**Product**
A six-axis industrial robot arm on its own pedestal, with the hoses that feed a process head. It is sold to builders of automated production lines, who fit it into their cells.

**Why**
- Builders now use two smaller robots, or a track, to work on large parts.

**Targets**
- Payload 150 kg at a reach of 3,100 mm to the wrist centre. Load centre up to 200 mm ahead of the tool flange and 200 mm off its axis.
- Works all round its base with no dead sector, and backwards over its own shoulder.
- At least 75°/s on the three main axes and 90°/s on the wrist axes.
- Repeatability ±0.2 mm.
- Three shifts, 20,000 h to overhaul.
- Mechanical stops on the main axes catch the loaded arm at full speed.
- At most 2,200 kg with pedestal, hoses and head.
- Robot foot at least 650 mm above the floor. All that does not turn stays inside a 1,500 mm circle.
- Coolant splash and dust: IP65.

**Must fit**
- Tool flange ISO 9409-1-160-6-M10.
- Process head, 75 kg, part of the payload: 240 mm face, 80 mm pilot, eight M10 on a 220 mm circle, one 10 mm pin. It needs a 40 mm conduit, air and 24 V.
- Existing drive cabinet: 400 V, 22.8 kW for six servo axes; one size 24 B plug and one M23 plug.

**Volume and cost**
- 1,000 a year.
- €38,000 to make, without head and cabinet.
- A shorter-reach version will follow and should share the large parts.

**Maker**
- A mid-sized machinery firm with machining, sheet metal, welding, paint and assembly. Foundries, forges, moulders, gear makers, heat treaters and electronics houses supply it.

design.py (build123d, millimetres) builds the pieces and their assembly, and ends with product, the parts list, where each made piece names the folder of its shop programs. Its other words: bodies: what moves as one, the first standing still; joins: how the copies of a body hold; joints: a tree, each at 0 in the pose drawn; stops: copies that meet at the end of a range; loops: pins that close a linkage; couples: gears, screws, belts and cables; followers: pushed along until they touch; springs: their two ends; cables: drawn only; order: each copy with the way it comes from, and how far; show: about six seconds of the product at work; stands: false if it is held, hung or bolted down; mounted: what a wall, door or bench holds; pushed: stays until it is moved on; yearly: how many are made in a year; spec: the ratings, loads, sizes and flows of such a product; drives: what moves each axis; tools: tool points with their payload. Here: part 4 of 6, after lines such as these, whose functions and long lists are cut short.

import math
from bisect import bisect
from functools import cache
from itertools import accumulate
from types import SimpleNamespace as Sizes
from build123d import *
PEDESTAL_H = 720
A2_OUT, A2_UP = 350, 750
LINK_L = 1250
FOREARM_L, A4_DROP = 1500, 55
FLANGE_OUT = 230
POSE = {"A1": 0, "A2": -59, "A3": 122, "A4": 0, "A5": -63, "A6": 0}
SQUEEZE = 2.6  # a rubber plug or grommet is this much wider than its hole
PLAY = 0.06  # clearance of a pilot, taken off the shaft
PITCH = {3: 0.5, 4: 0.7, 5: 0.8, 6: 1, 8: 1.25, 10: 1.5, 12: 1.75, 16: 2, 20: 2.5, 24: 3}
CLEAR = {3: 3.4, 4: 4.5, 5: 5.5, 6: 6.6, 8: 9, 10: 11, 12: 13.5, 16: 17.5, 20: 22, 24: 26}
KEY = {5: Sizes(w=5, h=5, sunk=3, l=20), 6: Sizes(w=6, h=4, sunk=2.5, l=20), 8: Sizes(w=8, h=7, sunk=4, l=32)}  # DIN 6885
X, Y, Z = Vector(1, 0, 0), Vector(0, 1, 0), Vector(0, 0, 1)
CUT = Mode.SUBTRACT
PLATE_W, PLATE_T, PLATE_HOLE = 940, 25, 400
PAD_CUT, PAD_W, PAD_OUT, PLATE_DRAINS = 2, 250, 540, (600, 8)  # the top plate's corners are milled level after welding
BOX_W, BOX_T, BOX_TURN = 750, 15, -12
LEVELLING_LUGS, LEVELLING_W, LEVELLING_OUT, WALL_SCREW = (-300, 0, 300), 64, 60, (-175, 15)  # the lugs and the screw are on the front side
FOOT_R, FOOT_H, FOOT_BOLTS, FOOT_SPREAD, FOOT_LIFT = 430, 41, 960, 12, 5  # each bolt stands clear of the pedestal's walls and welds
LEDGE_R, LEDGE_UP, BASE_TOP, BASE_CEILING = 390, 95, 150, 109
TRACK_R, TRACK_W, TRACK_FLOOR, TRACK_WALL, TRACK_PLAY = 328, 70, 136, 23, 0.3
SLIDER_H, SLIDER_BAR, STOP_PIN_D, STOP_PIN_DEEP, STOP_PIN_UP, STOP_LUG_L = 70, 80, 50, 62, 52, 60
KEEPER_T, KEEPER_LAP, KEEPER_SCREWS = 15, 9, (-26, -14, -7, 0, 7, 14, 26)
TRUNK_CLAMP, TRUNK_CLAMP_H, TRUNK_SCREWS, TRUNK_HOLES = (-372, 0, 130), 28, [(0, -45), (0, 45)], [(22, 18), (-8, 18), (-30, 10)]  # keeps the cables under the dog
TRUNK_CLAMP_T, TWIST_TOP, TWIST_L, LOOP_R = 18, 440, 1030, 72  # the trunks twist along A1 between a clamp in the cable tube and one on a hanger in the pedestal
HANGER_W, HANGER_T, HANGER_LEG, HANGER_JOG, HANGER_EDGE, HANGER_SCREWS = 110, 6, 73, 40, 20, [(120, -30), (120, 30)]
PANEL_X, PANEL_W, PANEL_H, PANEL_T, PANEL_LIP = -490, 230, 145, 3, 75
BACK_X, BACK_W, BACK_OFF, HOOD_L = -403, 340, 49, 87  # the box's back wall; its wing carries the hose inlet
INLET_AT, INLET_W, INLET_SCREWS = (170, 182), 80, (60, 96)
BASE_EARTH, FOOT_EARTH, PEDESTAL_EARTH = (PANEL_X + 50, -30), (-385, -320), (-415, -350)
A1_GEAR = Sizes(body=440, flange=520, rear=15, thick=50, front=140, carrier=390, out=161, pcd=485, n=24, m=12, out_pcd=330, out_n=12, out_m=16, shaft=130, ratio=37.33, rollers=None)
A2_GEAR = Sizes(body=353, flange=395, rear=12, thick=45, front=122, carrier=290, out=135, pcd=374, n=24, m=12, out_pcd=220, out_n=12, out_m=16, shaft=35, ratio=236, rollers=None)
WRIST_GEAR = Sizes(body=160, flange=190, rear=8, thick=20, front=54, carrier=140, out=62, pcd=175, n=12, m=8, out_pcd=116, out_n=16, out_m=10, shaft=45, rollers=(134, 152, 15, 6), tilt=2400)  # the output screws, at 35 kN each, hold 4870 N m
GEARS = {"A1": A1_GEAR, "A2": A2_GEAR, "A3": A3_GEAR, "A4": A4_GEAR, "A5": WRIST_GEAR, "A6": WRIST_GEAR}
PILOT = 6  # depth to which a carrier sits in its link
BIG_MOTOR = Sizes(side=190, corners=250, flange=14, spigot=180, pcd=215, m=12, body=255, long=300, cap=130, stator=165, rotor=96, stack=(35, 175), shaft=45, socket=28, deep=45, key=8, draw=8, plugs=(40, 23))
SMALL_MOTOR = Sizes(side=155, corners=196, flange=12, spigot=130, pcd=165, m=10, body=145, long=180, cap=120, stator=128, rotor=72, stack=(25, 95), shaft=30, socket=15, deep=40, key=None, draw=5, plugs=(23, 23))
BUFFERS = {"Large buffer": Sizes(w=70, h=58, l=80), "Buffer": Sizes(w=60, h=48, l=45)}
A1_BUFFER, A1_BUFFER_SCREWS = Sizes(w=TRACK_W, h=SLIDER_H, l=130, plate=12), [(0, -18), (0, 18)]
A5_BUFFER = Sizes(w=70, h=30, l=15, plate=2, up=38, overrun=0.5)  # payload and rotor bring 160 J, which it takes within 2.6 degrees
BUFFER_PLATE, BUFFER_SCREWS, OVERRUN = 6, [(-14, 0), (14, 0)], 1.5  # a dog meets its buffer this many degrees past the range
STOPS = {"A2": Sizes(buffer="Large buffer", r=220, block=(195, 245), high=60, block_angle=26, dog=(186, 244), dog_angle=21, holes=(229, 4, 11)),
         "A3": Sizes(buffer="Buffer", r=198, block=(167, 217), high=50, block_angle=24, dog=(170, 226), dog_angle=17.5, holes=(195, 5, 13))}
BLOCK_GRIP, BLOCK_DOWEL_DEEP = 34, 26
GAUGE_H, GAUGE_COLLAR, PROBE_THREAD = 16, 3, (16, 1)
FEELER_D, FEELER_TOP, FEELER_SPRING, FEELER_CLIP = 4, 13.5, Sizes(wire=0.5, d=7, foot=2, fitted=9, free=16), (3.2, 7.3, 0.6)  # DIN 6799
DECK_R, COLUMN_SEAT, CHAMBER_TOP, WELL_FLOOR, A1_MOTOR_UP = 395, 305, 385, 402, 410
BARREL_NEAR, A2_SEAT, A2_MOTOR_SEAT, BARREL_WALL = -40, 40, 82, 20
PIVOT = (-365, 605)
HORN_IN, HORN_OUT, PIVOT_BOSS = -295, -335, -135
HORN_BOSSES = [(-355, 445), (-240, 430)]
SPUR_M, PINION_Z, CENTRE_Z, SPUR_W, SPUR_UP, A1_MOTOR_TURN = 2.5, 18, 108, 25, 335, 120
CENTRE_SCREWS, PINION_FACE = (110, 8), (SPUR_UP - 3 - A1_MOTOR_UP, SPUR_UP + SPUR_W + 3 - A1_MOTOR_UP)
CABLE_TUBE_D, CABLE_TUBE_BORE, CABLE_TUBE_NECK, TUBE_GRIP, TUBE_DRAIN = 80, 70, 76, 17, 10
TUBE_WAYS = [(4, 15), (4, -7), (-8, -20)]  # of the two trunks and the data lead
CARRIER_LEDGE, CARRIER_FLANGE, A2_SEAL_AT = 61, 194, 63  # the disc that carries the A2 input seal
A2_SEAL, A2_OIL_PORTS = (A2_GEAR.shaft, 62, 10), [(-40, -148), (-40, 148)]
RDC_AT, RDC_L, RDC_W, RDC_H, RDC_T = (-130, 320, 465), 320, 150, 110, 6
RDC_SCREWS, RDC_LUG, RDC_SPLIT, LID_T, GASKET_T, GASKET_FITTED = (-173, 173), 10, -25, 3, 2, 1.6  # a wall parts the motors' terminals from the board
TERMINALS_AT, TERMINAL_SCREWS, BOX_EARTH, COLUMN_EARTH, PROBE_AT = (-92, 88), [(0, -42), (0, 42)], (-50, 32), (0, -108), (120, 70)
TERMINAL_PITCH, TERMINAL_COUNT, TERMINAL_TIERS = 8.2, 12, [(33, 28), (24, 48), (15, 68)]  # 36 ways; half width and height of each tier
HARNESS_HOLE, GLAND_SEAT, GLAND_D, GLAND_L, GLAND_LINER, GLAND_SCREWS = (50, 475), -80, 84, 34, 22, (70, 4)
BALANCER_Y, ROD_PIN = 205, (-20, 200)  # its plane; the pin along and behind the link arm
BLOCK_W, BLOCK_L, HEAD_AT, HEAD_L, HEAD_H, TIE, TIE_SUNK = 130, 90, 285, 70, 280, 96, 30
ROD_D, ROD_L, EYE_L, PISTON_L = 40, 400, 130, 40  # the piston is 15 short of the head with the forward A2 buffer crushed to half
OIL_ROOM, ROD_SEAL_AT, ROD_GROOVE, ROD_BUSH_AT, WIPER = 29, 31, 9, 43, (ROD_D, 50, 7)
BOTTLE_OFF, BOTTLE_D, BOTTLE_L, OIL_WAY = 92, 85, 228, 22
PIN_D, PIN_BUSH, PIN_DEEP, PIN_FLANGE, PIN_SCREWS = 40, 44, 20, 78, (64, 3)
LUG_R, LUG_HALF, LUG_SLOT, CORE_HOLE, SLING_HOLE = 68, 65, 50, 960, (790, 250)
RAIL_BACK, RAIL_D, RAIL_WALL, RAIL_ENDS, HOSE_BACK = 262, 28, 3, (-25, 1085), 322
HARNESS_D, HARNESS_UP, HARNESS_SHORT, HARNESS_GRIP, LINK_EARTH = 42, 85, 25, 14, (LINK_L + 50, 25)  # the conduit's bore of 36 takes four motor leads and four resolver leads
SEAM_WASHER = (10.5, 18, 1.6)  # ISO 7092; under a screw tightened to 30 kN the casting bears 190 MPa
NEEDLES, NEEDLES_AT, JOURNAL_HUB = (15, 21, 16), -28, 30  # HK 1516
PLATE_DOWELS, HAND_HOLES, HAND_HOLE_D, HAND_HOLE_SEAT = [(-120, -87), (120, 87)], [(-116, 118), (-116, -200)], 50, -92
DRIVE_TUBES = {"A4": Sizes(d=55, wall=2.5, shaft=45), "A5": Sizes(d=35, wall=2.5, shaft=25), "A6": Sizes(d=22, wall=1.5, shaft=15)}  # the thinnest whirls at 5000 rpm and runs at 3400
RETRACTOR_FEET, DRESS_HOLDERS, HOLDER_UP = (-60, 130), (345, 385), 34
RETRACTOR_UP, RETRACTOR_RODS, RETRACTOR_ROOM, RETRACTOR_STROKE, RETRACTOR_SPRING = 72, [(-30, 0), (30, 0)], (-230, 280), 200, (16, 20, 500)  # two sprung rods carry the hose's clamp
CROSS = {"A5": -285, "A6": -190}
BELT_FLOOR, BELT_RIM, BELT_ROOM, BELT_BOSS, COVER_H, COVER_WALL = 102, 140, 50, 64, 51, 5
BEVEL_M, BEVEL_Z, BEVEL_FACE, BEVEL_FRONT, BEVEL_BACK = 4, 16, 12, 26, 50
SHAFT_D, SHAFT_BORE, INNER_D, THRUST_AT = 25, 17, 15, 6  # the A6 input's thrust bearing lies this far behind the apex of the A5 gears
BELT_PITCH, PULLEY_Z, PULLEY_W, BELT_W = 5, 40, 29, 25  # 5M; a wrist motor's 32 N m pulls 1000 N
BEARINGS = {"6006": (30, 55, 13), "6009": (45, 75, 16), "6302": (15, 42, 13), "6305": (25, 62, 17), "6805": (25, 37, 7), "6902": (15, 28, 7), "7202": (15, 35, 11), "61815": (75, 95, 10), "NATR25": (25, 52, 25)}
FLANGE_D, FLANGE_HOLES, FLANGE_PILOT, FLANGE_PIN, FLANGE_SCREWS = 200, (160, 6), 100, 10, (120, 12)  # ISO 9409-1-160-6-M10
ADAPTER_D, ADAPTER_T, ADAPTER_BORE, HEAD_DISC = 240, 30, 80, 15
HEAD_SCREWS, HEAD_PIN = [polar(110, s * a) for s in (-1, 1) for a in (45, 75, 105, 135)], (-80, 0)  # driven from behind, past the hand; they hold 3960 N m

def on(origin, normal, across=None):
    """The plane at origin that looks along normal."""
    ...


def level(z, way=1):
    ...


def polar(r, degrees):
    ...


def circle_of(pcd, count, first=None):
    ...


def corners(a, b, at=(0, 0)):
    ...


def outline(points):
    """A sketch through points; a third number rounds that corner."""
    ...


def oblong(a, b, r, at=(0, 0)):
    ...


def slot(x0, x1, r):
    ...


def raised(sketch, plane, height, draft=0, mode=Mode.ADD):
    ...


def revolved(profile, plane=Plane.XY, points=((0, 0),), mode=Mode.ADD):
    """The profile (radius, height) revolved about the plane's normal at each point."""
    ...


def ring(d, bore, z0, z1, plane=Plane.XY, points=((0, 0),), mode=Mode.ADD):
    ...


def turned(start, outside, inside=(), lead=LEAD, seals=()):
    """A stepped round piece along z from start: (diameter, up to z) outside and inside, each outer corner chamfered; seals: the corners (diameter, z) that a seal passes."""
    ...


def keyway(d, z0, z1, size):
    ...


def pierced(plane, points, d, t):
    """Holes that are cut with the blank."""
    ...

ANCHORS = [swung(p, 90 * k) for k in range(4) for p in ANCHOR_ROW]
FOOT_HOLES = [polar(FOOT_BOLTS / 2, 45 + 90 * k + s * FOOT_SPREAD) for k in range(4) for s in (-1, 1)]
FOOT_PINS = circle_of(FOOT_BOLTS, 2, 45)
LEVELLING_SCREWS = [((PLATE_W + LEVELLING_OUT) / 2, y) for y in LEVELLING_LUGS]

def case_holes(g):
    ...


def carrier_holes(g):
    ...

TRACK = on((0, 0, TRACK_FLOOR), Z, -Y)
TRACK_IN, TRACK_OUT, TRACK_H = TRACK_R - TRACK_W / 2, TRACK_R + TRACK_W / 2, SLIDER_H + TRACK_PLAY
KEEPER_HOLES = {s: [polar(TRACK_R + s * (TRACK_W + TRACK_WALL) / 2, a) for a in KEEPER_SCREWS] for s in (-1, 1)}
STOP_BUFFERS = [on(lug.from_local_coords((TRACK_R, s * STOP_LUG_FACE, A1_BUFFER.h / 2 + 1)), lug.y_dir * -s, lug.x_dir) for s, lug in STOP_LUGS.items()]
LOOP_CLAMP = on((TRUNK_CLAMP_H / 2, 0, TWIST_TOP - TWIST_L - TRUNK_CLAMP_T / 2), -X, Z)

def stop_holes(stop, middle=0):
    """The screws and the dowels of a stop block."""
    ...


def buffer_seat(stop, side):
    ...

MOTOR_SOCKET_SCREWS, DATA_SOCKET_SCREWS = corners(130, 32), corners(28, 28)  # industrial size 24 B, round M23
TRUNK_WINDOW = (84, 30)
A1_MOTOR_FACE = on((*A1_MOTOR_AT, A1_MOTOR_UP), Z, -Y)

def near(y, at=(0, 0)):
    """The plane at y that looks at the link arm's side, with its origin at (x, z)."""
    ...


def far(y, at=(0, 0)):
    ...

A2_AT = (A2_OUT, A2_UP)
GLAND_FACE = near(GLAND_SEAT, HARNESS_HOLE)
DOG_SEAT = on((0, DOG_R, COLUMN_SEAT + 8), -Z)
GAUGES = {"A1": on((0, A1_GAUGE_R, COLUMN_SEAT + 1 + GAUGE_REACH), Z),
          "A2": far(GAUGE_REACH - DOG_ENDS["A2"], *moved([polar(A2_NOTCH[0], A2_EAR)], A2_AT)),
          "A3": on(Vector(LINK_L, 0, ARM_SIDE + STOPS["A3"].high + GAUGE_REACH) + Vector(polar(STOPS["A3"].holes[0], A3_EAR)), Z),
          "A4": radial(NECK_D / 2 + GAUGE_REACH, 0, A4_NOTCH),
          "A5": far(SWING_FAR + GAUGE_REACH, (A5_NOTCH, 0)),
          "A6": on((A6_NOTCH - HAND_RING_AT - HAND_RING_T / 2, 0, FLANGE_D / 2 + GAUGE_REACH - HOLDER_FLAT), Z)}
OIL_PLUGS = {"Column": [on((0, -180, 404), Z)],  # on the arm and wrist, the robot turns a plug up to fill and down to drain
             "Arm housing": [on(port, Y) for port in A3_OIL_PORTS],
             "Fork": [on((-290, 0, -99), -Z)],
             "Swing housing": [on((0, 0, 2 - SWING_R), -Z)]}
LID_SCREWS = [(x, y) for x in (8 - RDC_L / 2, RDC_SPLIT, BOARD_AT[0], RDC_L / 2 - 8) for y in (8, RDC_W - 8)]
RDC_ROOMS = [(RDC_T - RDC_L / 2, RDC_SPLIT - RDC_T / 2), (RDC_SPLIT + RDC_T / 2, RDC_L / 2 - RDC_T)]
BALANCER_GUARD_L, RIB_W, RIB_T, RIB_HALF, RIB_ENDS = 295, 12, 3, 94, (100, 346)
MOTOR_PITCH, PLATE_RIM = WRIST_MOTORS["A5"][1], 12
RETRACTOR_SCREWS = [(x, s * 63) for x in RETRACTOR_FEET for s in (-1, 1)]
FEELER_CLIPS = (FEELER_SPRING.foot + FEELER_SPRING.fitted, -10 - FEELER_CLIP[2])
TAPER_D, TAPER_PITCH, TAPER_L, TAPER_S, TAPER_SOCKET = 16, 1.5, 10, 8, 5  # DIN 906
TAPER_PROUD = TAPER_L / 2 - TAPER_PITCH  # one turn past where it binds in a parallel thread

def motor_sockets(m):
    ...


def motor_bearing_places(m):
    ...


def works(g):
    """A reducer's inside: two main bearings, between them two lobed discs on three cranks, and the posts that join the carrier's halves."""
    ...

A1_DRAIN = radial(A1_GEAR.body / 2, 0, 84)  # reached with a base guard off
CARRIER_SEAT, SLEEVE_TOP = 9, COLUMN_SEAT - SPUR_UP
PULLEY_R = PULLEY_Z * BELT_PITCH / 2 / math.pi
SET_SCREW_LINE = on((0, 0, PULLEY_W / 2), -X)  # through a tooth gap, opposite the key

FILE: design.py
def pulley(bore, key, flange=1.5):
    with BuildPart() as wheel:
        tip, step = PULLEY_R - 0.57, 360 / PULLEY_Z
        teeth = [polar(r, (k + share) * step) for k in range(PULLEY_Z) for r, share in ((tip, -0.36), (tip - 2.2, -0.22), (tip - 2.2, 0.22), (tip, 0.36))]
        raised(outline(teeth), level(flange), PULLEY_W - 2 * flange)
        if flange:
            for z in (0, PULLEY_W - flange):
                ring(68, 0, z, z + flange)
        ring(bore + 0.03, 0, 0, PULLEY_W, mode=CUT)
        ring(5, 0, 0, PULLEY_R, SET_SCREW_LINE, mode=CUT)
        keyway(bore, 0, PULLEY_W, key)
    return wheel.part


def toothed_belt(centres):
    def point(s, depth):
        half = centres + PULLEY_Z * BELT_PITCH / 2
        run, r = s % half, PULLEY_R - depth
        x, y = (run, r) if run <= centres else (centres + r * math.sin((run - centres) / PULLEY_R), r * math.cos((run - centres) / PULLEY_R))
        return (x, y) if s % (2 * half) < half else (centres - x, -y)
    with BuildPart() as belt:
        count = 2 * centres // BELT_PITCH + PULLEY_Z
        teeth = [point(k * BELT_PITCH + s, depth) for k in range(count) for s, depth in ((-1.7, 0.55), (-0.9, 2.55), (0.9, 2.55), (1.7, 0.55))]
        raised(Face(slot(0, centres, PULLEY_R + 1.2).wire(), [Wire.make_polygon(teeth)]), level((PULLEY_W - BELT_W) / 2), BELT_W)
    return belt.part


def make_accumulator():  # without its bladder and gas valve
    with BuildPart() as bottle:
        r = BOTTLE_D / 2
        revolved([(3, -12), (8, -12), (8, 0), (16, 0), (16, 10), (r, 10, 24), (r, BOTTLE_L, 30), (0, BOTTLE_L), (0, BOTTLE_L - 5), (r - 5, BOTTLE_L - 5, 25), (r - 5, 15, 19), (3, 15)])
    return bottle.part


def make_rod_eye():
    with BuildPart() as eye:
        ring(76, 0, -22, 22, far(0))
        ring(ROD_D + 2, 0, -EYE_L, -25)
        ring(PIN_D, 0, -22, 22, far(0), mode=CUT)
        ring(24, 0, -EYE_L, 42 - EYE_L, mode=CUT)
    return eye.part


def make_pressure_gauge():
    with BuildPart() as gauge:
        turned(-12, [(16, 0), (40, 5)])
    return gauge.part


def make_motor_connector():
    with BuildPart() as housing:
        raised(oblong(140, 45, 4), Plane.XY, 5)
        raised(oblong(118, 43, 6), Plane.XY, 28)
        raised(oblong(108, 34, 3), level(14), 14, mode=CUT)
        ring(4, 0, 14, 24, points=[(x, y) for x in range(-45, 46, 18) for y in (-10, 0, 10)])
        ring(1.6, 0, 14, 22, points=[(x + 6, y) for x in range(-45, 46, 18) for y in (-5, 5)])  # brakes
        pierced(level(5), MOTOR_SOCKET_SCREWS, CLEAR[4], 5)
    return housing.part


def make_data_connector():
    with BuildPart() as housing:
        raised(oblong(37, 37, 4), Plane.XY, 5)
        ring(23, 18, 5, 24)
        pierced(level(5), DATA_SOCKET_SCREWS, CLEAR[4], 5)
    return housing.part


def entry_seal(d, ways):
    with BuildPart() as seal:
        turned(-RDC_T - 3, [(d + SQUEEZE, 0), (d + 8, 3)])
        for place, lead_d in ways.values():
            ring(lead_d, 0, -RDC_T - 3, 3, points=[place], mode=CUT)
    return seal.part


def make_trunk_seal():
    with BuildPart() as seal:
        a, b = TRUNK_WINDOW
        raised(oblong(a + SQUEEZE, b + SQUEEZE, 3), level(-PANEL_T - 3), PANEL_T + 3)
        raised(oblong(a + 8, b + 8, 5), Plane.XY, 3)
        for y, d in TRUNK_HOLES:
            ring(d, 0, -PANEL_T - 3, 3, points=[(-y, 0)], mode=CUT)
    return seal.part


def make_lid_gasket():
    with BuildPart() as gasket:
        raised(oblong(RDC_L, RDC_W, 8, (0, RDC_W / 2)), Plane.XY, GASKET_T)
        for x0, x1 in RDC_ROOMS:
            raised(oblong(x1 - x0, RDC_W - 2 * RDC_T, 6, ((x0 + x1) / 2, RDC_W / 2)), Plane.XY, GASKET_T, mode=CUT)
        ring(14, 0, 0, GASKET_T, points=LID_SCREWS)
        pierced(level(GASKET_T), LID_SCREWS, CLEAR[4], GASKET_T)
    return gasket.part


def make_hood_pad():
    with BuildPart() as pad:
        raised(oblong(6, HOOD_L, 0, (PANEL_W / 2 + 1, 0)), level(-3, -1), PANEL_H - 2 * PANEL_T - 3)
    return pad.part


def make_probe_socket():
    with BuildPart() as socket:
        turned(-8, [(16, 0), (21, 4), (18, 16)])
    return socket.part


def make_motor_terminals():
    with BuildPart() as block:
        length = TERMINAL_PITCH * TERMINAL_COUNT
        raised(oblong(35, 2 * TERMINAL_SCREWS[1][1] + 14, 4), Plane.XY, 6)
        for half, top in TERMINAL_TIERS:
            raised(oblong(length, 2 * half, 1), Plane.XY, top)
            ring(5, 0, top - 4, top, points=[((k + 0.5) * TERMINAL_PITCH - length / 2, s * (half - 4.5)) for k in range(TERMINAL_COUNT) for s in (-1, 1)], mode=CUT)
        pierced(level(6), TERMINAL_SCREWS, CLEAR[4], 6)
    return block.part


def make_hose_inlet():
    with BuildPart() as inlet:
        raised(oblong(INLET_W, INLET_SCREWS[1] + 14, 5), Plane.XY, 5)
        raised(oblong(INLET_W, INLET_W, 6), Plane.XY, INLET_W)
        ring(70, 56, 0, 30, on((-INLET_W / 2, 0, INLET_W / 2), -X))  # gland that grips the hose
        ring(27, 18, 0, 22, level(INLET_W), [(0, 19)])  # supply socket
        ring(22, 12, 0, 28, level(INLET_W), [(0, -19)])  # air coupling
        pierced(level(5), corners(*INLET_SCREWS), CLEAR[4], 5)
    return inlet.part


def make_hose_reducer():
    with BuildPart() as reducer:
        turned(-40, [(66, 0), (42, 52)], [(56, -8), (40, 52)])
    return reducer.part


def make_hose_collar():
    with BuildPart() as collar:
        turned(-48, [(42, 0), (54, 22)], [(40, 22)])
    return collar.part


def make_harness_gland():
    """Its nose locks into the conduit's ribs, and its tail lines the hole in the casting."""
    with BuildPart() as gland:
        turned(-GLAND_LINER, [(HARNESS_D + 1, 0), (GLAND_D, 6), (HARNESS_D + 12, GLAND_L)], [(HARNESS_D - 4, 6), (HARNESS_D, GLAND_L)], lead=1)
        pierced(level(6), circle_of(*GLAND_SCREWS), CLEAR[6], 6)
    return gland.part


def make_hole_plug():
    with BuildPart() as plug:
        turned(-COVER_WALL, [(HAND_HOLE_D + SQUEEZE, 0), (HAND_HOLE_D + 6, 2)])
    return plug.part


def make_trunk_clamp():
    with BuildPart() as clamp:
        raised(oblong(TRUNK_CLAMP_T, 106, 4), Plane.XY, TRUNK_CLAMP_H)
        for y, d in TRUNK_HOLES:
            ring(d, 0, -TRUNK_CLAMP_T / 2, TRUNK_CLAMP_T / 2, on((0, y, TRUNK_CLAMP_H / 2), X), mode=CUT)
        pierced(level(TRUNK_CLAMP_H), TRUNK_SCREWS, CLEAR[6], TRUNK_CLAMP_H)
    return clamp.part


def make_tube_clamp():
    """The tube's bore squeezes it onto the cables."""
    with BuildPart() as clamp:
        turned(0, [(CABLE_TUBE_BORE + SQUEEZE, TUBE_GRIP), (CABLE_TUBE_NECK, TUBE_GRIP + 3)])
        for place, (_, d) in zip(TUBE_WAYS, TRUNK_HOLES):
            ring(d, 0, 0, TUBE_GRIP + 3, points=[place], mode=CUT)
    return clamp.part


def boxed_unit(length, width, height, holes, ribs=0):
    """A bought box on a foot plate 6 thick."""
    with BuildPart() as unit:
        reach = 2 * max(abs(x) for x, _ in holes) + 14
        raised(oblong(reach, min(width, 30), 5), Plane.XY, 6)
        raised(oblong(length, width, 5), Plane.XY, height)
        for k in range(ribs):
            raised(oblong(length / ribs - 5, width - 14, 2, ((k + 0.5 - ribs / 2) * length / ribs, 0)), level(height), 10)
        pierced(level(6), holes, CLEAR[6 if width > 50 else 4], 6)
    return unit.part


def hose_holder(bore, up, holes, half=28):
    with BuildPart() as holder:
        raised(oblong(40, 2 * holes[1][1] + 16, 5), Plane.XY, 6)
        raised(oblong(min(40, 2 * half - 4), bore, 0), Plane.XY, up)
        ring(bore + 16, 0, -half, half, on((0, 0, up), X))
        ring(bore, 0, -half, half, on((0, 0, up), X), mode=CUT)
        pierced(level(6), holes, CLEAR[6], 6)
    return holder.part


def make_rail_clamp():
    with BuildPart() as clamp:
        apart = HOSE_BACK - RAIL_BACK
        raised(oblong(apart + 80, 66, 14, (apart / 2 + 14, 0)), level(-24), 48)
        ring(RAIL_D, 0, -24, 24, mode=CUT)
        ring(42, 0, -24, 24, points=[(apart, 0)], mode=CUT)
        ring(13, 0, -1, 8, on((apart + 54, 0, 0), X), [(0, -12), (0, 12)])  # screw heads
    return clamp.part


RETRACTOR_LINE = on((0, 0, RETRACTOR_UP), X)


def make_retraction_unit():
    with BuildPart() as unit:
        raised(outline([(-355, 72, 14), (-180, 52, 60), (40, 62), (320, 58, 8), (320, 86, 8), (50, 108), (40, 128, 8), (-160, 138, 80), (-355, 155, 14)]), near(55), 110)
        fillet(unit.faces().sort_by(Axis.Y)[0].edges() + unit.faces().sort_by(Axis.Y)[-1].edges(), 6)
        for x in RETRACTOR_FEET:
            raised(oblong(40, 144, 6, (x, 0)), Plane.XY, 6)
            raised(oblong(40, 70, 6, (x, 0)), Plane.XY, 70)
        revolved([(0, 50), (40, 50), (40, 84, 14), (0, 84)], near(0, (-125, 62)))  # return pulley
        ring(16, 0, -2, 5, near(-55), [(-320, 132), (-190, 72), (25, 108), (290, 72)])  # screw heads
        pierced(level(6), RETRACTOR_SCREWS, CLEAR[6], 6)
        rear, front = RETRACTOR_ROOM
        for d, end in ((24, rear + 10 + RETRACTOR_STROKE), (21, front), (14.1, 320)):
            ring(d, 0, rear, end, RETRACTOR_LINE, RETRACTOR_RODS, CUT)
    return unit.part


def make_retraction_slider():
    with BuildPart() as slider:
        x, rear = DRESS_HOLDERS[1], RETRACTOR_ROOM[0]
        ring(14, 0, rear, x, RETRACTOR_LINE, RETRACTOR_RODS)
        ring(23.8, 0, rear, rear + 10, RETRACTOR_LINE, RETRACTOR_RODS)
        raised(oblong(84, 28, 8, (0, -3)), RETRACTOR_LINE.offset(x - 15), 30)
        ring(56, 0, -28, 28, on((x, 0, HOLDER_UP), X))
        ring(40, 0, -28, 28, on((x, 0, HOLDER_UP), X), mode=CUT)
    return slider.part


HEAD_FACE, HEAD_MID = FLANGE_OUT + ADAPTER_T, 500
HEAD_HUB, HEAD_KNOBS, HEAD_HOSE_CLAMP = (HEAD_MID + 5, -35), [(387, -152), (620, -152)], on((330, 112, 195), (1, -0.25, 0.25))


def make_head_frame():
    with BuildPart() as frame:
        face = on((HEAD_FACE, 0, 0), X)
        ring(ADAPTER_D, 0, 0, HEAD_DISC, face)
        revolved([(0, -PILOT), (ADAPTER_BORE / 2 - 1, -PILOT), ((ADAPTER_BORE - PLAY) / 2, 1 - PILOT), ((ADAPTER_BORE - PLAY) / 2, 0), (0, 0)], face)  # pilot
        raised(outline([(HEAD_FACE + 10, -90), (330, -152, 20), (700, -152, 20), (700, 150, 50), (400, 165, 40), (HEAD_FACE + 10, 90)]), near(55), 110)
        raised(oblong(66, 50, 6, (364, 100)), near(-55), 70)
        revolved([(0, 50), (75, 50), (75, 230, 12), (0, 230)], far(0, (HEAD_MID, -25)))  # its motor
        ring(14, 0, 130, 240, points=[(415, -40), (655, -40)])
        raised(outline([(50, 90), (124, 90, 12), (124, 185), (104, 185), (104, 110), (50, 110)]), on((324, 0, 0), X), 20)  # bracket of the hose clamp
        ring(60, 0, -18, 18, HEAD_HOSE_CLAMP)
        ring(40, 0, -40, 40, HEAD_HOSE_CLAMP, mode=CUT)
        raised(oblong(80, 30, 8, (330, 55)), near(-25), 31, mode=CUT)  # pocket in the neck
        ring(10, 0, 0, HEAD_DISC + 2, face, HEAD_SCREWS, CUT)
        ring(FLANGE_PIN + PLAY, 0, 0, HEAD_DISC, face, [HEAD_PIN], CUT)
    return frame.part


def make_head_gear_case():
    with BuildPart() as case:
        raised(oblong(436, 164, 16, (HEAD_MID, -70)), near(-112), 58)
        raised(oblong(296, 288, 24, (548, -8)), near(-55), 80)
        revolved([(0, 0), (54, 0), (54, 22, 8), (30, 22), (30, 12), (0, 12)], near(-170, HEAD_HUB))
        revolved([(0, 0), (22, 0), (22, 16, 8), (0, 16)], near(-170), [(HEAD_MID + s * 180, -36) for s in (-1, 1)])
        ring(26, 10, -1, 12, near(-170), [(HEAD_MID + 76, -36), (HEAD_MID + 152, -4)])  # screw heads
        ring(280, 0, -10, 0, near(-170, (HEAD_HUB[0], -272)), mode=CUT)  # relief over the guard
    return case.part


def make_head_wheel():
    with BuildPart() as wheel:
        face = near(-135, (530, 58))
        ring(228, 0, 0, 18, face)
        ring(196, 60, 10, 18, face, mode=CUT)
        ring(46, 0, 0, 18, face, circle_of(140, 7, 90), CUT)
        ring(24, 0, 6, 18, face, mode=CUT)  # hollow hub
        raised(oblong(440, 164, 0, (HEAD_MID, -69)), near(-112), 58, mode=CUT)
    return wheel.part


def make_head_guard():
    with BuildPart() as guard:
        raised(outline([(280, -152), (718, -152), (668, -262), (620, -322), (308, -322), (280, -268)]), near(55), 225)
        raised(outline([(-171, -268), (-120, -323), (-171, -323)]), on((270, 0, 0), X), 460, mode=CUT)
        raised(oblong(290, 160, 10, (465, -40)), level(-323), 160, mode=CUT)
        ring(40, 0, -60, 1, near(-170), [(357, -220), (610, -220)], CUT)
    return guard.part


def make_head_knob():
    with BuildPart() as knob:
        revolved([(0, 0), (24, 0), (24, 20, 4), (11, 20), (11, 15), (0, 15)])
        raised(Rot(0, 0, 120) * slot(20, 48, 6), level(6), 10)  # lever
    return knob.part


def make_head_shaft():
    with BuildPart() as shaft:
        turned(12, [(56, 20), (26, 34)], lead=2)
    return shaft.part


# ================================================================ where everything goes
BASE = Pos(0, 0, PEDESTAL_H)
COLUMN = BASE * Rot(0, 0, POSE["A1"])
SHOULDER = COLUMN * Pos(A2_OUT, 0, A2_UP) * Rot(0, POSE["A2"] + 90, 0)
LINK = SHOULDER * on((0, 0, 0), -Y, Z).location
ELBOW = SHOULDER * Pos(0, 0, LINK_L) * Rot(0, POSE["A3"] - 90, 0)
ARM = ELBOW * Rot(90, 0, 0)
WRIST = ELBOW * Pos(FOREARM_L, 0, -A4_DROP)
HAND = WRIST * Rot(0, POSE["A5"], 0)
FLIP = Rot(180, 0, 0)


def at(frame, plane):
    return frame * plane.location


def spot(frame, *point):
    return [round(v, 3) for v in (frame * Pos(*(point or (0, 0, 0)))).position]


def way(frame, vector=Z):
    return [round(v, 6) for v in ((frame * Pos(Vector(vector))).position - frame.position).normalized()]


ORANGE, BLACK, GREY, STEEL = "#e2601f paint", "black paint", "#b4b6b8 paint", "steel"
PIECES, PLACES, BODIES, JOINS = {}, {}, {"base": []}, []


def made(material, finish, *names):
    for name in names:
        PIECES[name] = {"folder": name.lower().replace(" ", "_"), "material": material, "finish": finish}


def bought(name, sold_as, grams=None, finish=STEEL, material="steel", **more):
    PIECES[name] = {"bought": sold_as, "finish": finish, **({"grams": grams, "material": material} if grams else {}), **more}
    return name


def threads(plane, points, m, depth, male=False, pitch=None):
    return [{"male": male, "d": m, "pitch": pitch or PITCH[m], "from": spot(plane.location, *p, 0), "to": spot(plane.location, *p, -depth)} for p in points]


def put(piece, body_name, places, comes=Z, travel=300, joined=(), how="press"):
    """Places copies of a piece on a body, and gives their step of the assembly; comes is the way they come from, in their own axes."""
    places = places if isinstance(places, list) else [places]
    names = [f"{piece}-{len(PLACES.get(piece, [])) + k + 1}" for k in range(len(places))]
    PLACES.setdefault(piece, []).extend(places)
    BODIES.setdefault(body_name, []).extend(names)
    JOINS.extend([name, other, how] for name in names for other in joined)
    return {"put": names, "from": way(places[0], comes), "travel": travel}


def last(piece):
    return f"{piece}-{len(PLACES[piece])}"


def together(*steps):
    return {**steps[0], "put": [name for step in steps for name in step["put"]]}


def group(name, steps, frame, comes=Z, travel=400):
    """Steps that are done aside, and the step that brings the result in."""
    return [{"group": name, "steps": steps}, {"put": ["@" + name], "from": way(frame, comes), "travel": travel}]


def sideways(step, aside):
    """Splits a step whose copies have little headroom: each first comes in across, from aside(its place)."""
    lift = [step["travel"] * v for v in step["from"]]
    places = PLACES[step["put"][0].rsplit("-", 1)[0]][-len(step["put"]):]
    return [{"put": [name], "path": [lift, list(300 * aside(place.position).normalized())]} for name, place in zip(step["put"], places)]


def outward(frame):
    plane = Plane(frame)
    return lambda point: point.project_to_plane(plane) - plane.origin


def screws(m, length, body_name, frame, points, finish="blackened steel"):
    """Grade 10.9, set with thread locker."""
    name = bought(f"Screw M{m}x{length}", f"ISO4762 M{m}x{length}", finish=finish)
    return put(name, body_name, [frame * Pos(*p) for p in points], travel=length + 10)


def hub_screws(length, frame, g):
    """Hardened washers keep the heads from sinking into the aluminium."""
    return [put("Washer M16", "link arm", [frame * Pos(*p) for p in carrier_holes(g)], travel=20), screws(16, length, "link arm", frame * Pos(0, 0, 3), carrier_holes(g), ORANGE)]

def seam_screws(length, body_name, frame, points, finish="blackened steel"):
    steps = [put("Washer M10", body_name, [frame * Pos(*p) for p in points], travel=8), screws(10, length, body_name, frame * Pos(0, 0, SEAM_WASHER[2]), points, finish)]
    return [single for step in steps for single in sideways(step, outward(frame))]


def clinch_nuts(sheet, body_name, frame, points):
    return put("Clinch nut", body_name, [frame * Pos(*p) * FLIP for p in points], travel=10, joined=[sheet])


def earth_stud(sheet, body_name, frame, t):
    """The ring lug under the nut is left out."""
    return [put("Earth stud", body_name, frame, -Z, 25, [sheet]), put("Nut M6", body_name, frame * Pos(0, 0, t), travel=25)]


def buffered(name, body_name, frame):
    return [put(name, body_name, frame, travel=60), {**screws(8, 20, body_name, frame * Pos(0, 0, BUFFER_PLATE), BUFFER_SCREWS), "travel": 100}]


def end_stop(axis, casting, body_name, frame, sides):
    stop, block = STOPS[axis], f"{axis} stop block"
    bolts, dowels = stop_holes(stop)
    steps = [put(block, body_name, frame), *[step for side in sides for step in buffered(stop.buffer, body_name, at(frame, buffer_seat(stop, side)))]]
    return [put("Dowel 20x40", body_name, [frame * Pos(*p, -BLOCK_DOWEL_DEEP) for p in dowels], travel=50, joined=[casting]),
            *group(f"{last(block)} with buffers", steps, frame),
            screws(16, 60, body_name, frame * Pos(0, 0, BLOCK_GRIP), bolts)]


FEELERS = {}


def zero_gauge(axis, carrier, body_name, frame, notched):
    seat, feeler = at(frame, GAUGES[axis]), f"{axis} feeler"
    PIECES[carrier].setdefault("threads", []).extend(threads(GAUGES[axis], [(0, 0)], 10, 13))
    steps = [put("Feeler pin", feeler, seat),
             put("Feeler clip", feeler, seat * Pos(0, 0, FEELER_CLIPS[0]), -X, 10),
             put("Feeler spring", body_name, seat * Pos(0, 0, FEELER_SPRING.foot), -Z, 40),
             put("Zero gauge", body_name, seat, -Z, 50),
             put("Feeler clip", feeler, seat * Pos(0, 0, FEELER_CLIPS[1]), -X, 10)]
    FEELERS[axis] = Sizes(name=feeler, on=body_name, seat=seat, spring=last("Feeler spring"), rest=[last("Feeler clip"), last("Zero gauge")], feels=[last("Feeler pin"), f"{notched}-1"])
    return [*group(f"{axis} gauge cartridge", steps, seat, travel=50), put("Gauge cap", body_name, seat, travel=40)]


def keyed_pulley(bore, body_name, frame, comes=Z, kind="Pulley"):
    return [put(f"{kind} {bore}", body_name, frame, comes), put("Set screw", body_name, at(frame, SET_SCREW_LINE.offset(bore / 2 + 6)), travel=math.ceil(PULLEY_R - bore / 2) + 3)]


def key(size, d, z, body_name, frame, *shaft):
    k = KEY[size]
    name = bought(f"Key {k.w}x{k.h}x{k.l}", f"parallel key DIN6885 A {k.w} x {k.h} x {k.l}, steel C45", round(k.w * k.h * k.l * 0.0073, 1))
    return put(name, body_name, at(frame, on((d / 2 - k.sunk, 0, z), X, Z)), Z, 10, shaft)


def bearing(size, frame, inner, outer, comes=Z):
    """inner and outer: the body of that ring, and the copy that it is pressed into, if any."""
    bore, d, width = BEARINGS[size]
    kind = {"NATR25": "sealed needle support roller {}", "7202": "angular contact ball bearing {} B"}.get(size, "sealed ball bearing {} C3")
    sold_as, grams = f"{kind.format(size)}, {bore} x {d} x {width}", round((d * d - bore * bore) * width * 0.0022)
    return together(*[put(bought(f"Bearing {size} {side} ring", sold_as, grams), seat[0], frame, comes, joined=seat[1:]) for side, seat in (("inner", inner), ("outer", outer))])


def bearing_ring(size, outer):
    bore, d, width = BEARINGS[size]
    play, split, ball = 0.04 * outer, (bore + 0.32 * (d - bore)) / 2, (d - bore) / 6
    race = [(split + play, width), (split + play, width / 2 + ball / 2 + play), (split + ball + play, width / 2 + ball / 2 + play, ball / 3),
            (split + ball + play, width / 2 - ball / 2 - play, ball / 3), (split + play, width / 2 - ball / 2 - play), (split + play, 0)]  # the row of balls is drawn as a bead on the inner ring
    with BuildPart() as part:
        revolved([((d if outer else bore) / 2, z) for z in (0, width)] + race)
        if outer:  # the seals lie below the faces
            for z in (0, width - 0.3):
                ring(bore + 0.7 * (d - bore), 0, z, z + 0.3, mode=CUT)
    return part.part


def seal(size, body_name, frame, housing, comes=Z):
    name = bought("Shaft seal {}x{}x{}".format(*size), "rotary shaft seal {} x {} x {}, FKM".format(*size), round((size[1] ** 2 - size[0] ** 2) * size[2] / 900, 1), "black rubber", "rubber FKM")
    return put(name, body_name, frame, comes, joined=[housing])


def sealing_ring(seat, body_name, frame):
    bore = seat - (6 if seat > 50 else 5)
    name = bought(f"O-ring {bore}x3", f"O-ring {bore} x 3, FKM 90", round(seat / 25), "black rubber", "rubber FKM")
    return {"put": put(name, body_name, frame)["put"], "in_place": "opened"}


MOTORS = {}


def motor(axis, body_name, frame, turn=0):
    """The motor's step; turn sets its sockets round the shaft."""
    kind, m = ("Main motor", BIG_MOTOR) if axis < "A4" else ("Wrist motor", SMALL_MOTOR)
    case = frame * Rot(0, 0, turn)
    step = together(put(f"{kind} case", body_name, case), put(f"{kind} stator", body_name, case), put(f"{kind} rotor", f"{axis} rotor", frame),
                    put(f"{kind} brake", body_name, case * Pos(0, 0, m.stack[1] + 25)), put(f"{kind} resolver", body_name, case * Pos(0, 0, m.body + 5)),
                    put(f"{kind} bearing", body_name, [case * Pos(0, 0, z) for z in motor_bearing_places(m)]))
    MOTORS[axis] = Sizes(frame=frame, case=case, size=m, body=body_name, by=[last(f"{kind} case"), last(f"{kind} rotor")], plugs=[at(case, s) for s in motor_sockets(m)])
    return step


def motor_screws(axis):
    m = MOTORS[axis]
    return screws(m.size.m, 3 * m.size.m if m.size.m < 12 else 35, m.body, m.case * Pos(0, 0, m.size.flange), circle_of(m.size.pcd, 4))


def motor_plugs(axis):
    m = MOTORS[axis]
    return together(*[put(f"Motor plug M{d}", m.body, place, travel=18) for d, place in zip(m.size.plugs, m.plugs)])


def reducer(axis, frame, case_body, carrier_body, input_body, comes=Z, carrier=None, drive=None):
    w, carrier = works(GEARS[axis]), carrier or frame
    parts = [put(f"{axis} reducer case", case_body, frame, comes), put(f"{axis} reducer carrier", carrier_body, carrier), put(f"{axis} reducer input", input_body, drive or frame),
             put(f"{axis} main bearing", case_body, [frame * Pos(0, 0, z) for z in w.bearings])]
    if axis < "A4":
        parts += [put(f"{axis} lobed disc", carrier_body, [carrier * Pos(0, 0, sum(w.discs) / 2) * side for side in (Location(), FLIP)]),
                  put(f"{axis} reducer crank", carrier_body, [carrier * Pos(*p) for p in w.cranks])]
    return together(*parts)


def service_parts(piece, body_name, frame):
    return [put("Oil plug", body_name, at(frame, seat), travel=20) for seat in OIL_PLUGS.get(piece, [])]


made("mild steel S235", "#ee7418 paint", "Floor plate", "Top plate", "Pedestal wall", "Pedestal front")
made("mild steel S235", BLACK, "Basket ring", "Inner floor ring", "Outer floor ring", "Basket band", "Basket post", "Basket leg", "Trunk hanger", "Hose bracket", "Media plate", "Hose rail", "Dress plate")
made("steel DC01", BLACK, "Base guard", "Connector panel", "Connector back", "Connector hood", "Balancer guard", "Guard rib")
made("steel DC01", GREY, "Resolver lid")
made("aluminium A356", GREY, "Resolver box")
made("FR4", "green plastic", "Resolver board")
made("ductile iron", ORANGE, "Base", "Column")
made("aluminium A356", ORANGE, "Link arm", "Arm housing", "Motor plate", "Extension", "Fork", "Belt cover", "Swing housing")
made("aluminium 6061-T6", ORANGE, "Wrist housing", "Seal ring", "A5 cover", "Hand ring")
made("aluminium 6061-T6", "#34373c paint", "Tool adapter", "Balancer cap")
made("alloy steel 42CrMo4", STEEL, "Centre gear", "A1 pinion", "A4 coupling", "A5 coupling", "A6 coupling", "Pulley stub", "Short gear shaft", "Long gear shaft", "Idler shaft", "A6 gear shaft", "A5 input sleeve", "A4 journal", "A5 journal")
made("alloy steel 42CrMo4", "blackened steel", "Outer pivot pin", "Inner pivot pin", "Rod pin", "Stop dog", "Stop pin", "Tool flange")
made("alloy steel 42CrMo4", "chrome", "Piston rod")
made("structural steel S355", BLACK, "Balancer barrel", "Balancer head", "A2 stop block", "A3 stop block")
made("structural steel S355", "blackened steel", "Stop slider", "Inner stop keeper", "Outer stop keeper")
made("ductile iron", BLACK, "Balancer block")
made("structural steel S355", STEEL, "A4 drive tube", "A5 drive tube", "A6 drive tube")
made("steel C45", STEEL, "Cable tube", "Seal sleeve", "Gear cartridge", "Long cartridge", "Input cartridge", "Thrust sleeve", "Thrust cup", "A4 spacer", "A6 journal", "A6 input shaft", "A5 cross shaft", "A5 tension hub", "A6 tension hub")
made("cast iron", STEEL, "Piston")
made("stainless steel 303", "stainless steel", "Zero gauge")
made("stainless steel 420", "stainless steel", "Feeler pin")
made("stainless steel 304", "stainless steel", "Feeler spring")
made("aluminium 6061-T6", "aluminium", "Gauge holder", "A2 seal carrier")
made("steel C45", ORANGE, "Notch post")
PIECES["Zero gauge"]["threads"] = threads(Plane.XY, [(0, 0)], 10, 10, True) + threads(level(GAUGE_H), [(0, 0)], PROBE_THREAD[0], GAUGE_H - GAUGE_COLLAR, True, PROBE_THREAD[1])
PIECES["Column"]["threads"] = threads(near(A2_SEAT, A2_AT).offset(-20), circle_of(BIG_MOTOR.pcd, 4), 12, 22)

PLUGS = {23: (1, 28), 40: (1.5, 70)}  # pitch, amperes
for kind, size, rating, masses in (("Main motor", BIG_MOTOR, "4.9 kW, 27 N m at 19 A, 80 N m at peak", (6500, 10500, 5500, 3200, 300, 130)), ("Wrist motor", SMALL_MOTOR, "2.7 kW, 12 N m at 9 A, 32 N m at peak", (3600, 5200, 2400, 1500, 300, 90))):
    title = f"AC servomotor 400 V {rating}, with 24 V spring brake, resolver and temperature sensor"
    bought(f"{kind} case", title, masses[0], BLACK, "aluminium", threads=[t for s, d in zip(motor_sockets(size), size.plugs) for t in threads(s.offset(14), [(0, 0)], d, 14, True, PLUGS[d][0])])
    for part_name, mass, look in zip(("stator", "rotor", "brake", "resolver", "bearing"), masses[1:], ("copper", STEEL, "blackened steel", "brass", "chrome")):
        bought(f"{kind} {part_name}", title, mass, look)
    PIECES[f"{kind} rotor"]["threads"] = threads(level(size.deep, -1), [(0, 0)], size.draw, 3 * size.draw)
for plug_d, (plug_pitch, amperes) in PLUGS.items():
    bought(f"Motor plug M{plug_d}", f"round plug M{plug_d}, keyed, 630 V {amperes} A", 5 * plug_d, "nickel", "brass", threads=threads(level(14), [(0, 0)], plug_d, 14, pitch=plug_pitch))

for axis_name, rating, masses in (("A1", "hollow, 4900 N m, 37.33", (52000, 64000, 7000, 3500, 14000, 1600)), ("A2", "7000 N m, 236", (36000, 38000, 1400, 2800, 9000, 1500)),
                                  ("A3", "4900 N m, 236", (20000, 19000, 2400, 1600, 4400, 1000)), ("A4", "hollow, 1225 N m, 201", (4200, 10000, 700, 750)),
                                  ("A5", "1225 N m, 185", (3100, 6250, 700, 380)), ("A6", "1225 N m, 111", (3100, 6750, 700, 380))):
    gearing = GEARS[axis_name]
    title = f"cycloidal reducer {gearing.flange}, {rating} to 1, with " + ("main bearings and output seal" if axis_name < "A4" else f"roller main bearings for {gearing.tilt} N m of tilt and seals, filled with grease")
    for part_name, mass in zip(("reducer case", "reducer carrier", "reducer input", "main bearing", "lobed disc", "reducer crank"), masses):
        bought(f"{axis_name} {part_name}", title, mass, (ORANGE if axis_name == "A6" else "blackened steel") if part_name == "reducer case" else STEEL)
    if axis_name < "A4":
        PIECES[f"{axis_name} reducer carrier"]["threads"] = threads(level(gearing.out), carrier_holes(gearing), 16, 36)
PIECES["A6 reducer carrier"]["threads"] = threads(level(WRIST_GEAR.out), circle_of(*FLANGE_SCREWS), 8, 18)
PIECES["A1 reducer case"]["threads"] = threads(A1_DRAIN, [(0, 0)], 16, 14, pitch=1.5)
PIECES["A1 reducer input"]["threads"] = threads(level(SLEEVE_TOP, -1), circle_of(*CENTRE_SCREWS), 8, 20)

bought("Foot bolt", "ISO4017 M24x65")
bought("Floor anchor", "ROD M24x60")  # the 210 mm that are bonded into the floor are left out
bought("Motor stud", "ROD M12x50")
for thread_d in (6, 12, 24):
    bought(f"Nut M{thread_d}", f"ISO4032 M{thread_d}")
for thread_d in (12, 16, 24):
    bought(f"Washer M{thread_d}", f"ISO7089 M{thread_d}")
bought("Set screw", "ISO4026 M5x6", finish="blackened steel")
bought("Clinch nut", "CLINCH M4")
bought("Earth stud", "STUD M6x20")
for pin_size in ("20x40", "10x24", "8x20", "6x40", "6x16", "4x10"):
    bought(f"Dowel {pin_size}", f"ISO2338 {pin_size}")
bought("Washer M10", "hardened washer ISO 7092, {} x {} x {}, 300 HV".format(*SEAM_WASHER), 2, "blackened steel")
bought("Bearing washer", "wide washer 6.4 x 18 x 1.6", 3, "zinc steel")
bought("Circlip", "bore circlip DIN 472 62 x 2, groove 65 x 2.15", 13, "blackened steel", "spring steel", flexible=True)
PORT_THREAD = threads(Plane.XY, [(0, 0)], 16, 12, True, 1.5)
bought("Oil plug", "screw plug DIN908 M16x1.5, steel, hexagon socket 8, magnetic, with captive sealing ring", 22, "zinc steel", threads=PORT_THREAD)
bought("Taper plug", "taper screw plug DIN906 M16x1.5, steel, hexagon socket 8", 12.3, "blackened steel", "mild steel S235",
       threads=[{**t, "taper": "1:16"} for t in threads(Plane.XY, [(0, 0)], TAPER_D, TAPER_L, True, TAPER_PITCH)])
bought("Filling valve", "filling coupling with check valve, 630 bar, M16x1.5 with captive sealing ring", 30, "zinc steel", threads=PORT_THREAD)
for buffer_name, size in BUFFERS.items():
    bought(buffer_name, f"polyurethane rubber buffer block {size.w} x {size.h} x {size.l}, 95 Shore A, bonded to a steel plate", round(size.w * size.h * (size.l + 33) / 880), "black rubber", "rubber")
bought("A1 buffer", f"polyurethane rubber buffer block {A1_BUFFER.w} x {A1_BUFFER.h} x {A1_BUFFER.l}, 95 Shore A, bonded to a tapped steel plate", 1150, "black rubber", "rubber",
       threads=threads(level(0, -1), A1_BUFFER_SCREWS, 8, A1_BUFFER.plate))
bought("Feeler clip", "retaining clip DIN 6799 3.2", 0.1, "stainless steel", "spring steel", flexible=True)
bought("Gauge cap", "slotted protective screw cap M16x1", 8, "aluminium", "aluminium", threads=threads(level(GAUGE_H + 2), [(0, 0)], PROBE_THREAD[0], GAUGE_H + 2 - GAUGE_COLLAR, pitch=PROBE_THREAD[1]))
bought("Sword pin", "flat-sided locating dowel pin 20 x 40, shank p6, head g6, hardened and ground", 80)
bought("Wrist buffer", f"polyurethane rubber buffer block {A5_BUFFER.w} x {A5_BUFFER.h} x {A5_BUFFER.l}, 95 Shore A, bonded to a steel plate", 62, "black rubber", "rubber")
bought("Bush 40x44x20", "wrapped composite bush 40 x 44 x 20", 40, "bronze")
bought("Bush 15x17x15", "wrapped composite bush 15 x 17 x 15, with oil groove", 6, "bronze")
bought("Needle bearing", "drawn cup needle bearing HK1516-2RS, {} x {} x {}, sealed and greased".format(*NEEDLES), 15)
for gear_name, hand_name, bore_d in (("Mitre gear", "right", SHAFT_D), ("Left mitre gear", "left", SHAFT_D), ("Inner mitre gear", "left", INNER_D)):
    bought(gear_name, f"spiral mitre gear, module {BEVEL_M}, {BEVEL_Z} teeth, {hand_name} hand, bore {bore_d}, case hardened, teeth ground, to 25 m/s", 440 - 7 * bore_d)
bought("Gear shim", "shim ring 25 x 35 x 0.5, steel, DIN 988", 1.8)  # the thickness is chosen for the gear's mounting distance
bought("Inner gear shim", "shim ring 15 x 21 x 0.5, steel, DIN 988", 0.7)
bought("Nose shim", "shim ring 22 x 28 x 0.5, steel", 0.9)  # the thickness is chosen for 0.02 of end play in the A6 input shaft
bought("Pulley shim", "shim ring 30 x 42 x 1, steel, DIN 988", 5.3)
bought("Hole plug", f"push-in sealing plug {HAND_HOLE_D}, NBR", 18, "black rubber", "rubber NBR")
bought("Accumulator", "nitrogen accumulator 0.9 l, 330 bar, charged to 95 bar, M16x1.5 with captive sealing ring", 2900, BLACK, threads=PORT_THREAD)
bought("Pressure gauge", "flat pressure gauge 40, 400 bar, with burst disc, M16x1.5 with captive sealing ring", 70, "stainless steel", threads=PORT_THREAD)
bought("Rod eye", "hydraulic rod end 40 with plain bearing, long shank, M24", 2000, "blackened steel", threads=threads(level(-EYE_L, -1), [(0, 0)], 24, 42))
bought("Rod seal", "rod seal 40 x 50 x 8, polyurethane, 400 bar", 6, "black rubber", "rubber")
bought("Rod wiper", "metal-cased rod wiper {} x {} x {}, polyurethane".format(*WIPER), 12, "black rubber", "rubber")
bought("Piston seal", "piston seal 70 x 60 x 6, NBR, 400 bar", 8, "black rubber", "rubber NBR")
for kind, bore_d in (("Pulley", INNER_D), ("Pulley", SHAFT_D), ("Pulley", JOURNAL_HUB), ("Pulley", DRIVE_TUBES["A4"].shaft), ("Plain pulley", SHAFT_D)):
    bought(f"{kind} {bore_d}", f"timing pulley 5M, {PULLEY_Z} teeth, {BELT_W} mm belt, {'two' if kind == 'Pulley' else 'no'} flanges, bore {bore_d}, keyway, tapped M5", 780 - 10 * bore_d,
           threads=threads(SET_SCREW_LINE.offset(29), [(0, 0)], 5, 29 - bore_d / 2))
BELTS = {"Motor belt": MOTOR_PITCH, "A5 belt": -CROSS["A5"], "A6 belt": -CROSS["A6"]}
for belt_name, span in BELTS.items():
    bought(belt_name, f"timing belt round-tooth 5 mm, {BELT_W} wide, endless, {2 * span + PULLEY_Z * BELT_PITCH} long, carbon cord, 1400 N working pull", round(span / 6 + 17), "black rubber", "rubber", flexible=True)
bought("Motor connector", "heavy-duty panel connector size 24 B, keyed, with gasket and six modules, each 3 x 690 V 40 A and 2 brake contacts", 420, GREY, "aluminium")
bought("Data connector", "panel socket M23, 17 poles, keyed", 60, "nickel", "brass")
bought("Motor terminals", "terminal block, 12 three-tier terminals, 36 ways, 6 mm2, 800 V 41 A", 520, "grey plastic", "PA6")  # three phases, earth and two brake leads for each motor
bought("Power entry seal", "split multi-cable sealing grommet 80, IP65", 55, "black rubber", "rubber NBR")
bought("Signal entry seal", "split multi-cable sealing grommet 50, IP65", 25, "black rubber", "rubber NBR")
bought("Trunk seal", "split multi-cable sealing grommet 84 x 30, IP65", 24, "black rubber", "rubber NBR")
bought("Lid gasket", "flat enclosure gasket 320 x 150 x 2, NBR", 18, "black rubber", "rubber NBR")
bought("Hood pad", "self-adhesive closed-cell foam pad, 6 thick", 9, "black rubber", "foam")
bought("Probe socket", "sealed panel socket M16x1.5, 4 poles, with cap", 25, "nickel", "brass", threads=threads(Plane.XY, [(0, 0)], 16, 8, True, 1.5))
bought("Hose inlet", "inlet box of the hose package: conduit gland 56, air coupling G1/2, keyed supply socket M23", 850, BLACK, "aluminium")
bought("Hose collar", "clamp insert with collar for conduit 40, aluminium", 80, "aluminium", "aluminium")
bought("Hose reducer", "conduit reducer 56 to 40", 60, "black plastic", "PA6")
bought("Trunk clamp", "cable clamp block 18, 18 and 10", 45, "black plastic", "PA6")
bought("Tube clamp", "split strain-relief grommet 70, for cables 18, 18 and 10", 85, "black rubber", "rubber NBR")
bought("Harness holder", "conduit holder 42", 150, "black plastic", "PA6")
bought("Harness gland", "flanged conduit gland 42, with strain relief and seal, IP65", 70, "black plastic", "PA6")
bought("Harness distributor", "potted harness distributor, 690 V, 4 motors and 4 resolvers", 1100, "black plastic", "PA6")
bought("Valve block", "solenoid valve block, 4 stations, 24 V", 1900, "#9a9c9e paint", "aluminium")
bought("Air regulator", "air filter regulator with pressure switch, G1/2", 1300, "black plastic", "aluminium")
bought("Hose holder", "conduit holder 48", 150, "black plastic", "PA6")
bought("Light hose holder", "conduit holder 48, aluminium", 320, "#d8d8d4 paint", "aluminium")
bought("Column hose clamp", "conduit holder 60, polypropylene", 240, "#6f9c3c plastic", "PP")
bought("Rail clamp", "twin pipe clamp 28 and 42, polypropylene", 380, "#6f9c3c plastic", "PP")
for part_name, mass, look, stuff in (("unit", 4500, "#c9cacb paint", "aluminium"), ("slider", 1750, "#c9cacb paint", "steel"), ("spring", 125, STEEL, "spring steel")):
    bought(f"Retraction {part_name}", f"spring retraction unit for hose packages, {RETRACTOR_STROKE} stroke, 80 to 200 N", mass, look, stuff)
for part_name, mass, look in (("frame", 38000, "#2f3236 paint"), ("knob", 100, "black plastic"), ("shaft", 200, "blackened steel"), ("gear case", 26000, "#15608f paint"), ("wheel", 2000, "#77797b paint"), ("guard", 9000, "#a5a5a2 paint")):
    bought(f"Head {part_name}", "process head with its own drive, 75 kg", mass, look)  # part of the 150 kg payload
PIECES["Head frame"]["threads"] = threads(on((HEAD_FACE + HEAD_DISC + 2, 0, 0), X), HEAD_SCREWS, 10, HEAD_DISC + 2)

# ---------------------------------------------------------------- pedestal
WALLS = [Rot(0, 0, BOX_TURN + 90 * (k + 2)) * near(BOX_T - BOX_W / 2, (BOX_T / 2, (PEDESTAL_H + PAD_CUT) / 2)).location for k in range(4)]
pedestal_steps = [
    put("Floor plate", "base", Location()),
    *[put("Pedestal wall", "base", wall, Y, joined=["Floor plate-1", *([f"Pedestal wall-{k}"] if k else [])], how="weld") for k, wall in enumerate(WALLS[:3])],  # MAG fillet welds
    put("Pedestal front", "base", WALLS[3], Y, joined=["Floor plate-1", "Pedestal wall-1", "Pedestal wall-3"], how="weld"),
    put("Top plate", "base", Pos(0, 0, PEDESTAL_H + PAD_CUT - PLATE_T), joined=["Pedestal front-1", *[f"Pedestal wall-{k + 1}" for k in range(3)]], how="weld"),
    screws(16, 25, "base", Pos(0, 0, PLATE_T), LEVELLING_SCREWS),  # they close the jacking threads once the pedestal is levelled and grouted
    screws(16, 20, "base", WALLS[3] * Pos(0, 0, BOX_T), [WALL_SCREW], "zinc steel"),
    put("Floor anchor", "base", [Pos(*p, 60) for p in ANCHORS], -Z),
    *sideways(put("Washer M24", "base", [Pos(*p, PLATE_T) for p in ANCHORS], travel=60), outward(BASE)),
    *sideways(put("Nut M24", "base", [Pos(*p, PLATE_T + 4) for p in ANCHORS], travel=60), outward(BASE)),
    screws(6, 12, "base", BASE, [PEDESTAL_EARTH]),
    *[put(pin, "base", BASE * Pos(*p, -20) * Rot(0, 0, 45), joined=["Top plate-1"]) for pin, p in zip(("Dowel 20x40", "Sword pin"), FOOT_PINS)]]

# ---------------------------------------------------------------- A1
A1_UNIT, A1_MOTOR, STOP = at(COLUMN, level(COLUMN_SEAT, -1)), at(COLUMN, A1_MOTOR_FACE), at(BASE, TRACK)
a1_steps = [
    *group("base and column", [
        put("Column", "column", COLUMN),
        put("Cable tube", "column", COLUMN, -Z, joined=["Column-1"]),
        *group("A1 gear unit", [
            reducer("A1", A1_UNIT, "column", "base", "A1 centre gear"),
            sealing_ring(A1_GEAR.body, "column", A1_UNIT * Pos(0, 0, -7)),
            put("Taper plug", "column", at(A1_UNIT, A1_DRAIN.offset(TAPER_PROUD)), travel=20),
            put("Centre gear", "A1 centre gear", COLUMN * Pos(0, 0, SPUR_UP)),
            screws(8, 40, "A1 centre gear", COLUMN * Pos(0, 0, SPUR_UP + SPUR_W), circle_of(*CENTRE_SCREWS))], A1_UNIT),
        screws(12, 65, "column", A1_UNIT * Pos(0, 0, A1_GEAR.thick), case_holes(A1_GEAR)),
        seal((CABLE_TUBE_D, 100, 10), "base", A1_UNIT * Pos(0, 0, A1_GEAR.out - 13), "A1 reducer carrier-1"),
        put("Stop dog", "column", at(COLUMN, DOG_SEAT), joined=["Column-1"]),
        *group("base with trailing stop", [
            put("Base", "base", BASE),
            *[step for seat in STOP_BUFFERS for step in ({**put("A1 buffer", "base", at(BASE, seat)), "from": way(BASE)}, screws(8, 70, "base", at(BASE, seat.offset(-STOP_LUG_L)) * FLIP, A1_BUFFER_SCREWS))],
            *group("slider with pin", [  # it runs in grease
                put("Stop slider", "trailing stop", STOP),
                put("Stop pin", "trailing stop", STOP * Pos(TRACK_R, 0, SLIDER_H), joined=["Stop slider-1"])], STOP),
            *[put(f"{side} stop keeper", "base", STOP * Pos(0, 0, TRACK_H)) for side in ("Inner", "Outer")],
            screws(10, 35, "base", STOP * Pos(0, 0, TRACK_H + KEEPER_T), KEEPER_HOLES[-1] + KEEPER_HOLES[1]),
            put("Trunk clamp", "base", BASE * Pos(*TRUNK_CLAMP)),
            screws(6, 40, "base", BASE * Pos(*TRUNK_CLAMP) * Pos(0, 0, TRUNK_CLAMP_H), TRUNK_SCREWS)], BASE, -Z),
        screws(16, 60, "base", at(BASE, level(BASE_CEILING, -1)), carrier_holes(A1_GEAR)),
        put("Trunk hanger", "base", BASE, -Z),
        screws(8, 20, "base", at(BASE, level(BASE_CEILING - HANGER_T, -1)), HANGER_SCREWS),
        put("Tube clamp", "column", COLUMN * Pos(0, 0, TWIST_TOP), travel=30, joined=["Cable tube-1"]),  # the trunks are laid in and clamped on the assembly stand, with A1 at 0
        put("Trunk clamp", "base", at(BASE, LOOP_CLAMP)),
        screws(6, 40, "base", at(BASE, LOOP_CLAMP.offset(TRUNK_CLAMP_H)), TRUNK_SCREWS)], BASE, travel=PEDESTAL_H),
    *sideways(put("Foot bolt", "base", [BASE * Pos(*p, FOOT_H) for p in FOOT_HOLES], travel=80), outward(BASE)),
    *group("A1 motor with pinion", [
        put("A1 pinion", "A1 rotor", A1_MOTOR * Rot(0, 0, 20)),
        key(8, BIG_MOTOR.socket, BIG_MOTOR.deep / 2, "A1 rotor", A1_MOTOR * Rot(0, 0, 20)),
        motor("A1", "column", A1_MOTOR * Rot(0, 0, 20), -20),
        screws(BIG_MOTOR.draw, 140, "A1 rotor", at(A1_MOTOR, level(PINION_FACE[0], -1)), [(0, 0)]),
        motor_plugs("A1")], A1_MOTOR),
    motor_screws("A1"),
    screws(6, 12, "column", A1_MOTOR, [COLUMN_EARTH]),
    put("Harness gland", "column", at(COLUMN, GLAND_FACE)),
    screws(6, 16, "column", at(COLUMN, GLAND_FACE.offset(6)), circle_of(*GLAND_SCREWS)),
    screws(16, 20, "column", at(COLUMN, near(HORN_OUT - 12)), HORN_BOSSES, "zinc steel"),
    *zero_gauge("A1", "Column", "column", COLUMN, "Notch post"),
    *zero_gauge("A2", "Column", "column", COLUMN, "Link arm"),
    *service_parts("Column", "column", COLUMN)]

# ---------------------------------------------------------------- A2 and the balancer
A2_UNIT, A2_MOTOR = at(COLUMN, near(A2_SEAT, A2_AT)), at(COLUMN, far(A2_MOTOR_SEAT, A2_AT))
A2_STUDS = [A2_MOTOR * Pos(*p, BIG_MOTOR.flange) for p in circle_of(BIG_MOTOR.pcd, 4)]
PIVOT_POINT, PIN_POINT = Vector(spot(COLUMN, PIVOT[0], -BALANCER_Y, PIVOT[1])), Vector(spot(LINK, *ROD_PIN, BALANCER_Y))
BALANCER = Plane(PIVOT_POINT, (PIN_POINT - PIVOT_POINT).cross(Vector(way(COLUMN, Y))), PIN_POINT - PIVOT_POINT).location
EYE_AT = (PIN_POINT - PIVOT_POINT).length
ROD, BALANCER_HEAD = BALANCER * Pos(0, 0, EYE_AT - EYE_L - ROD_L), BALANCER * Pos(0, 0, HEAD_AT)
OUTER_PIN, LUG_PIN = at(COLUMN, far(HORN_OUT - 2, PIVOT)), at(LINK, on((*ROD_PIN, BALANCER_Y + LUG_HALF), -Z))


def balancer_guard(turn):
    frame = BALANCER * Rot(0, 0, turn)
    steps = [put("Balancer guard", "cylinder", at(frame, on((0, 0, HEAD_AT + HEAD_L - BALANCER_GUARD_L / 2), X))),
             put("Guard rib", "cylinder", at(frame, near(-BLOCK_W / 2 - 2)), joined=[last("Balancer guard")], how="weld")]
    return group(f"{last('Balancer guard')} with rib", steps, frame, X, 300)


a2_steps = [
    put("A2 seal carrier", "column", at(COLUMN, far(0, A2_AT)), -Z, joined=["Column-1"]),  # pressed in with sealant
    *group("A2 gear unit", [
        reducer("A2", A2_UNIT, "column", "link arm", "A2 rotor", carrier=LINK * Pos(0, 0, -A2_SEAT)),
        sealing_ring(A2_GEAR.body, "column", A2_UNIT * Pos(0, 0, -7)),
        key(8, BIG_MOTOR.socket, A2_SEAT - A2_MOTOR_SEAT - BIG_MOTOR.deep / 2, "A2 rotor", A2_UNIT)], A2_UNIT),
    screws(12, 65, "column", A2_UNIT * Pos(0, 0, A2_GEAR.thick), case_holes(A2_GEAR)),
    seal(A2_SEAL, "column", at(COLUMN, far(A2_SEAL_AT, A2_AT)), "A2 seal carrier-1"),
    put("Taper plug", "column", [A2_MOTOR * Pos(*p, TAPER_PROUD - 5) for p in A2_OIL_PORTS], travel=20),
    put("Motor stud", "column", [p * Pos(0, 0, 16) for p in A2_STUDS], travel=30),  # set with sealant, they keep the oil in while the motor is off
    motor("A2", "column", A2_MOTOR, 180),
    put("Washer M12", "column", A2_STUDS, travel=30),
    put("Nut M12", "column", [p * Pos(0, 0, 2.5) for p in A2_STUDS], travel=30),
    motor_plugs("A2"),
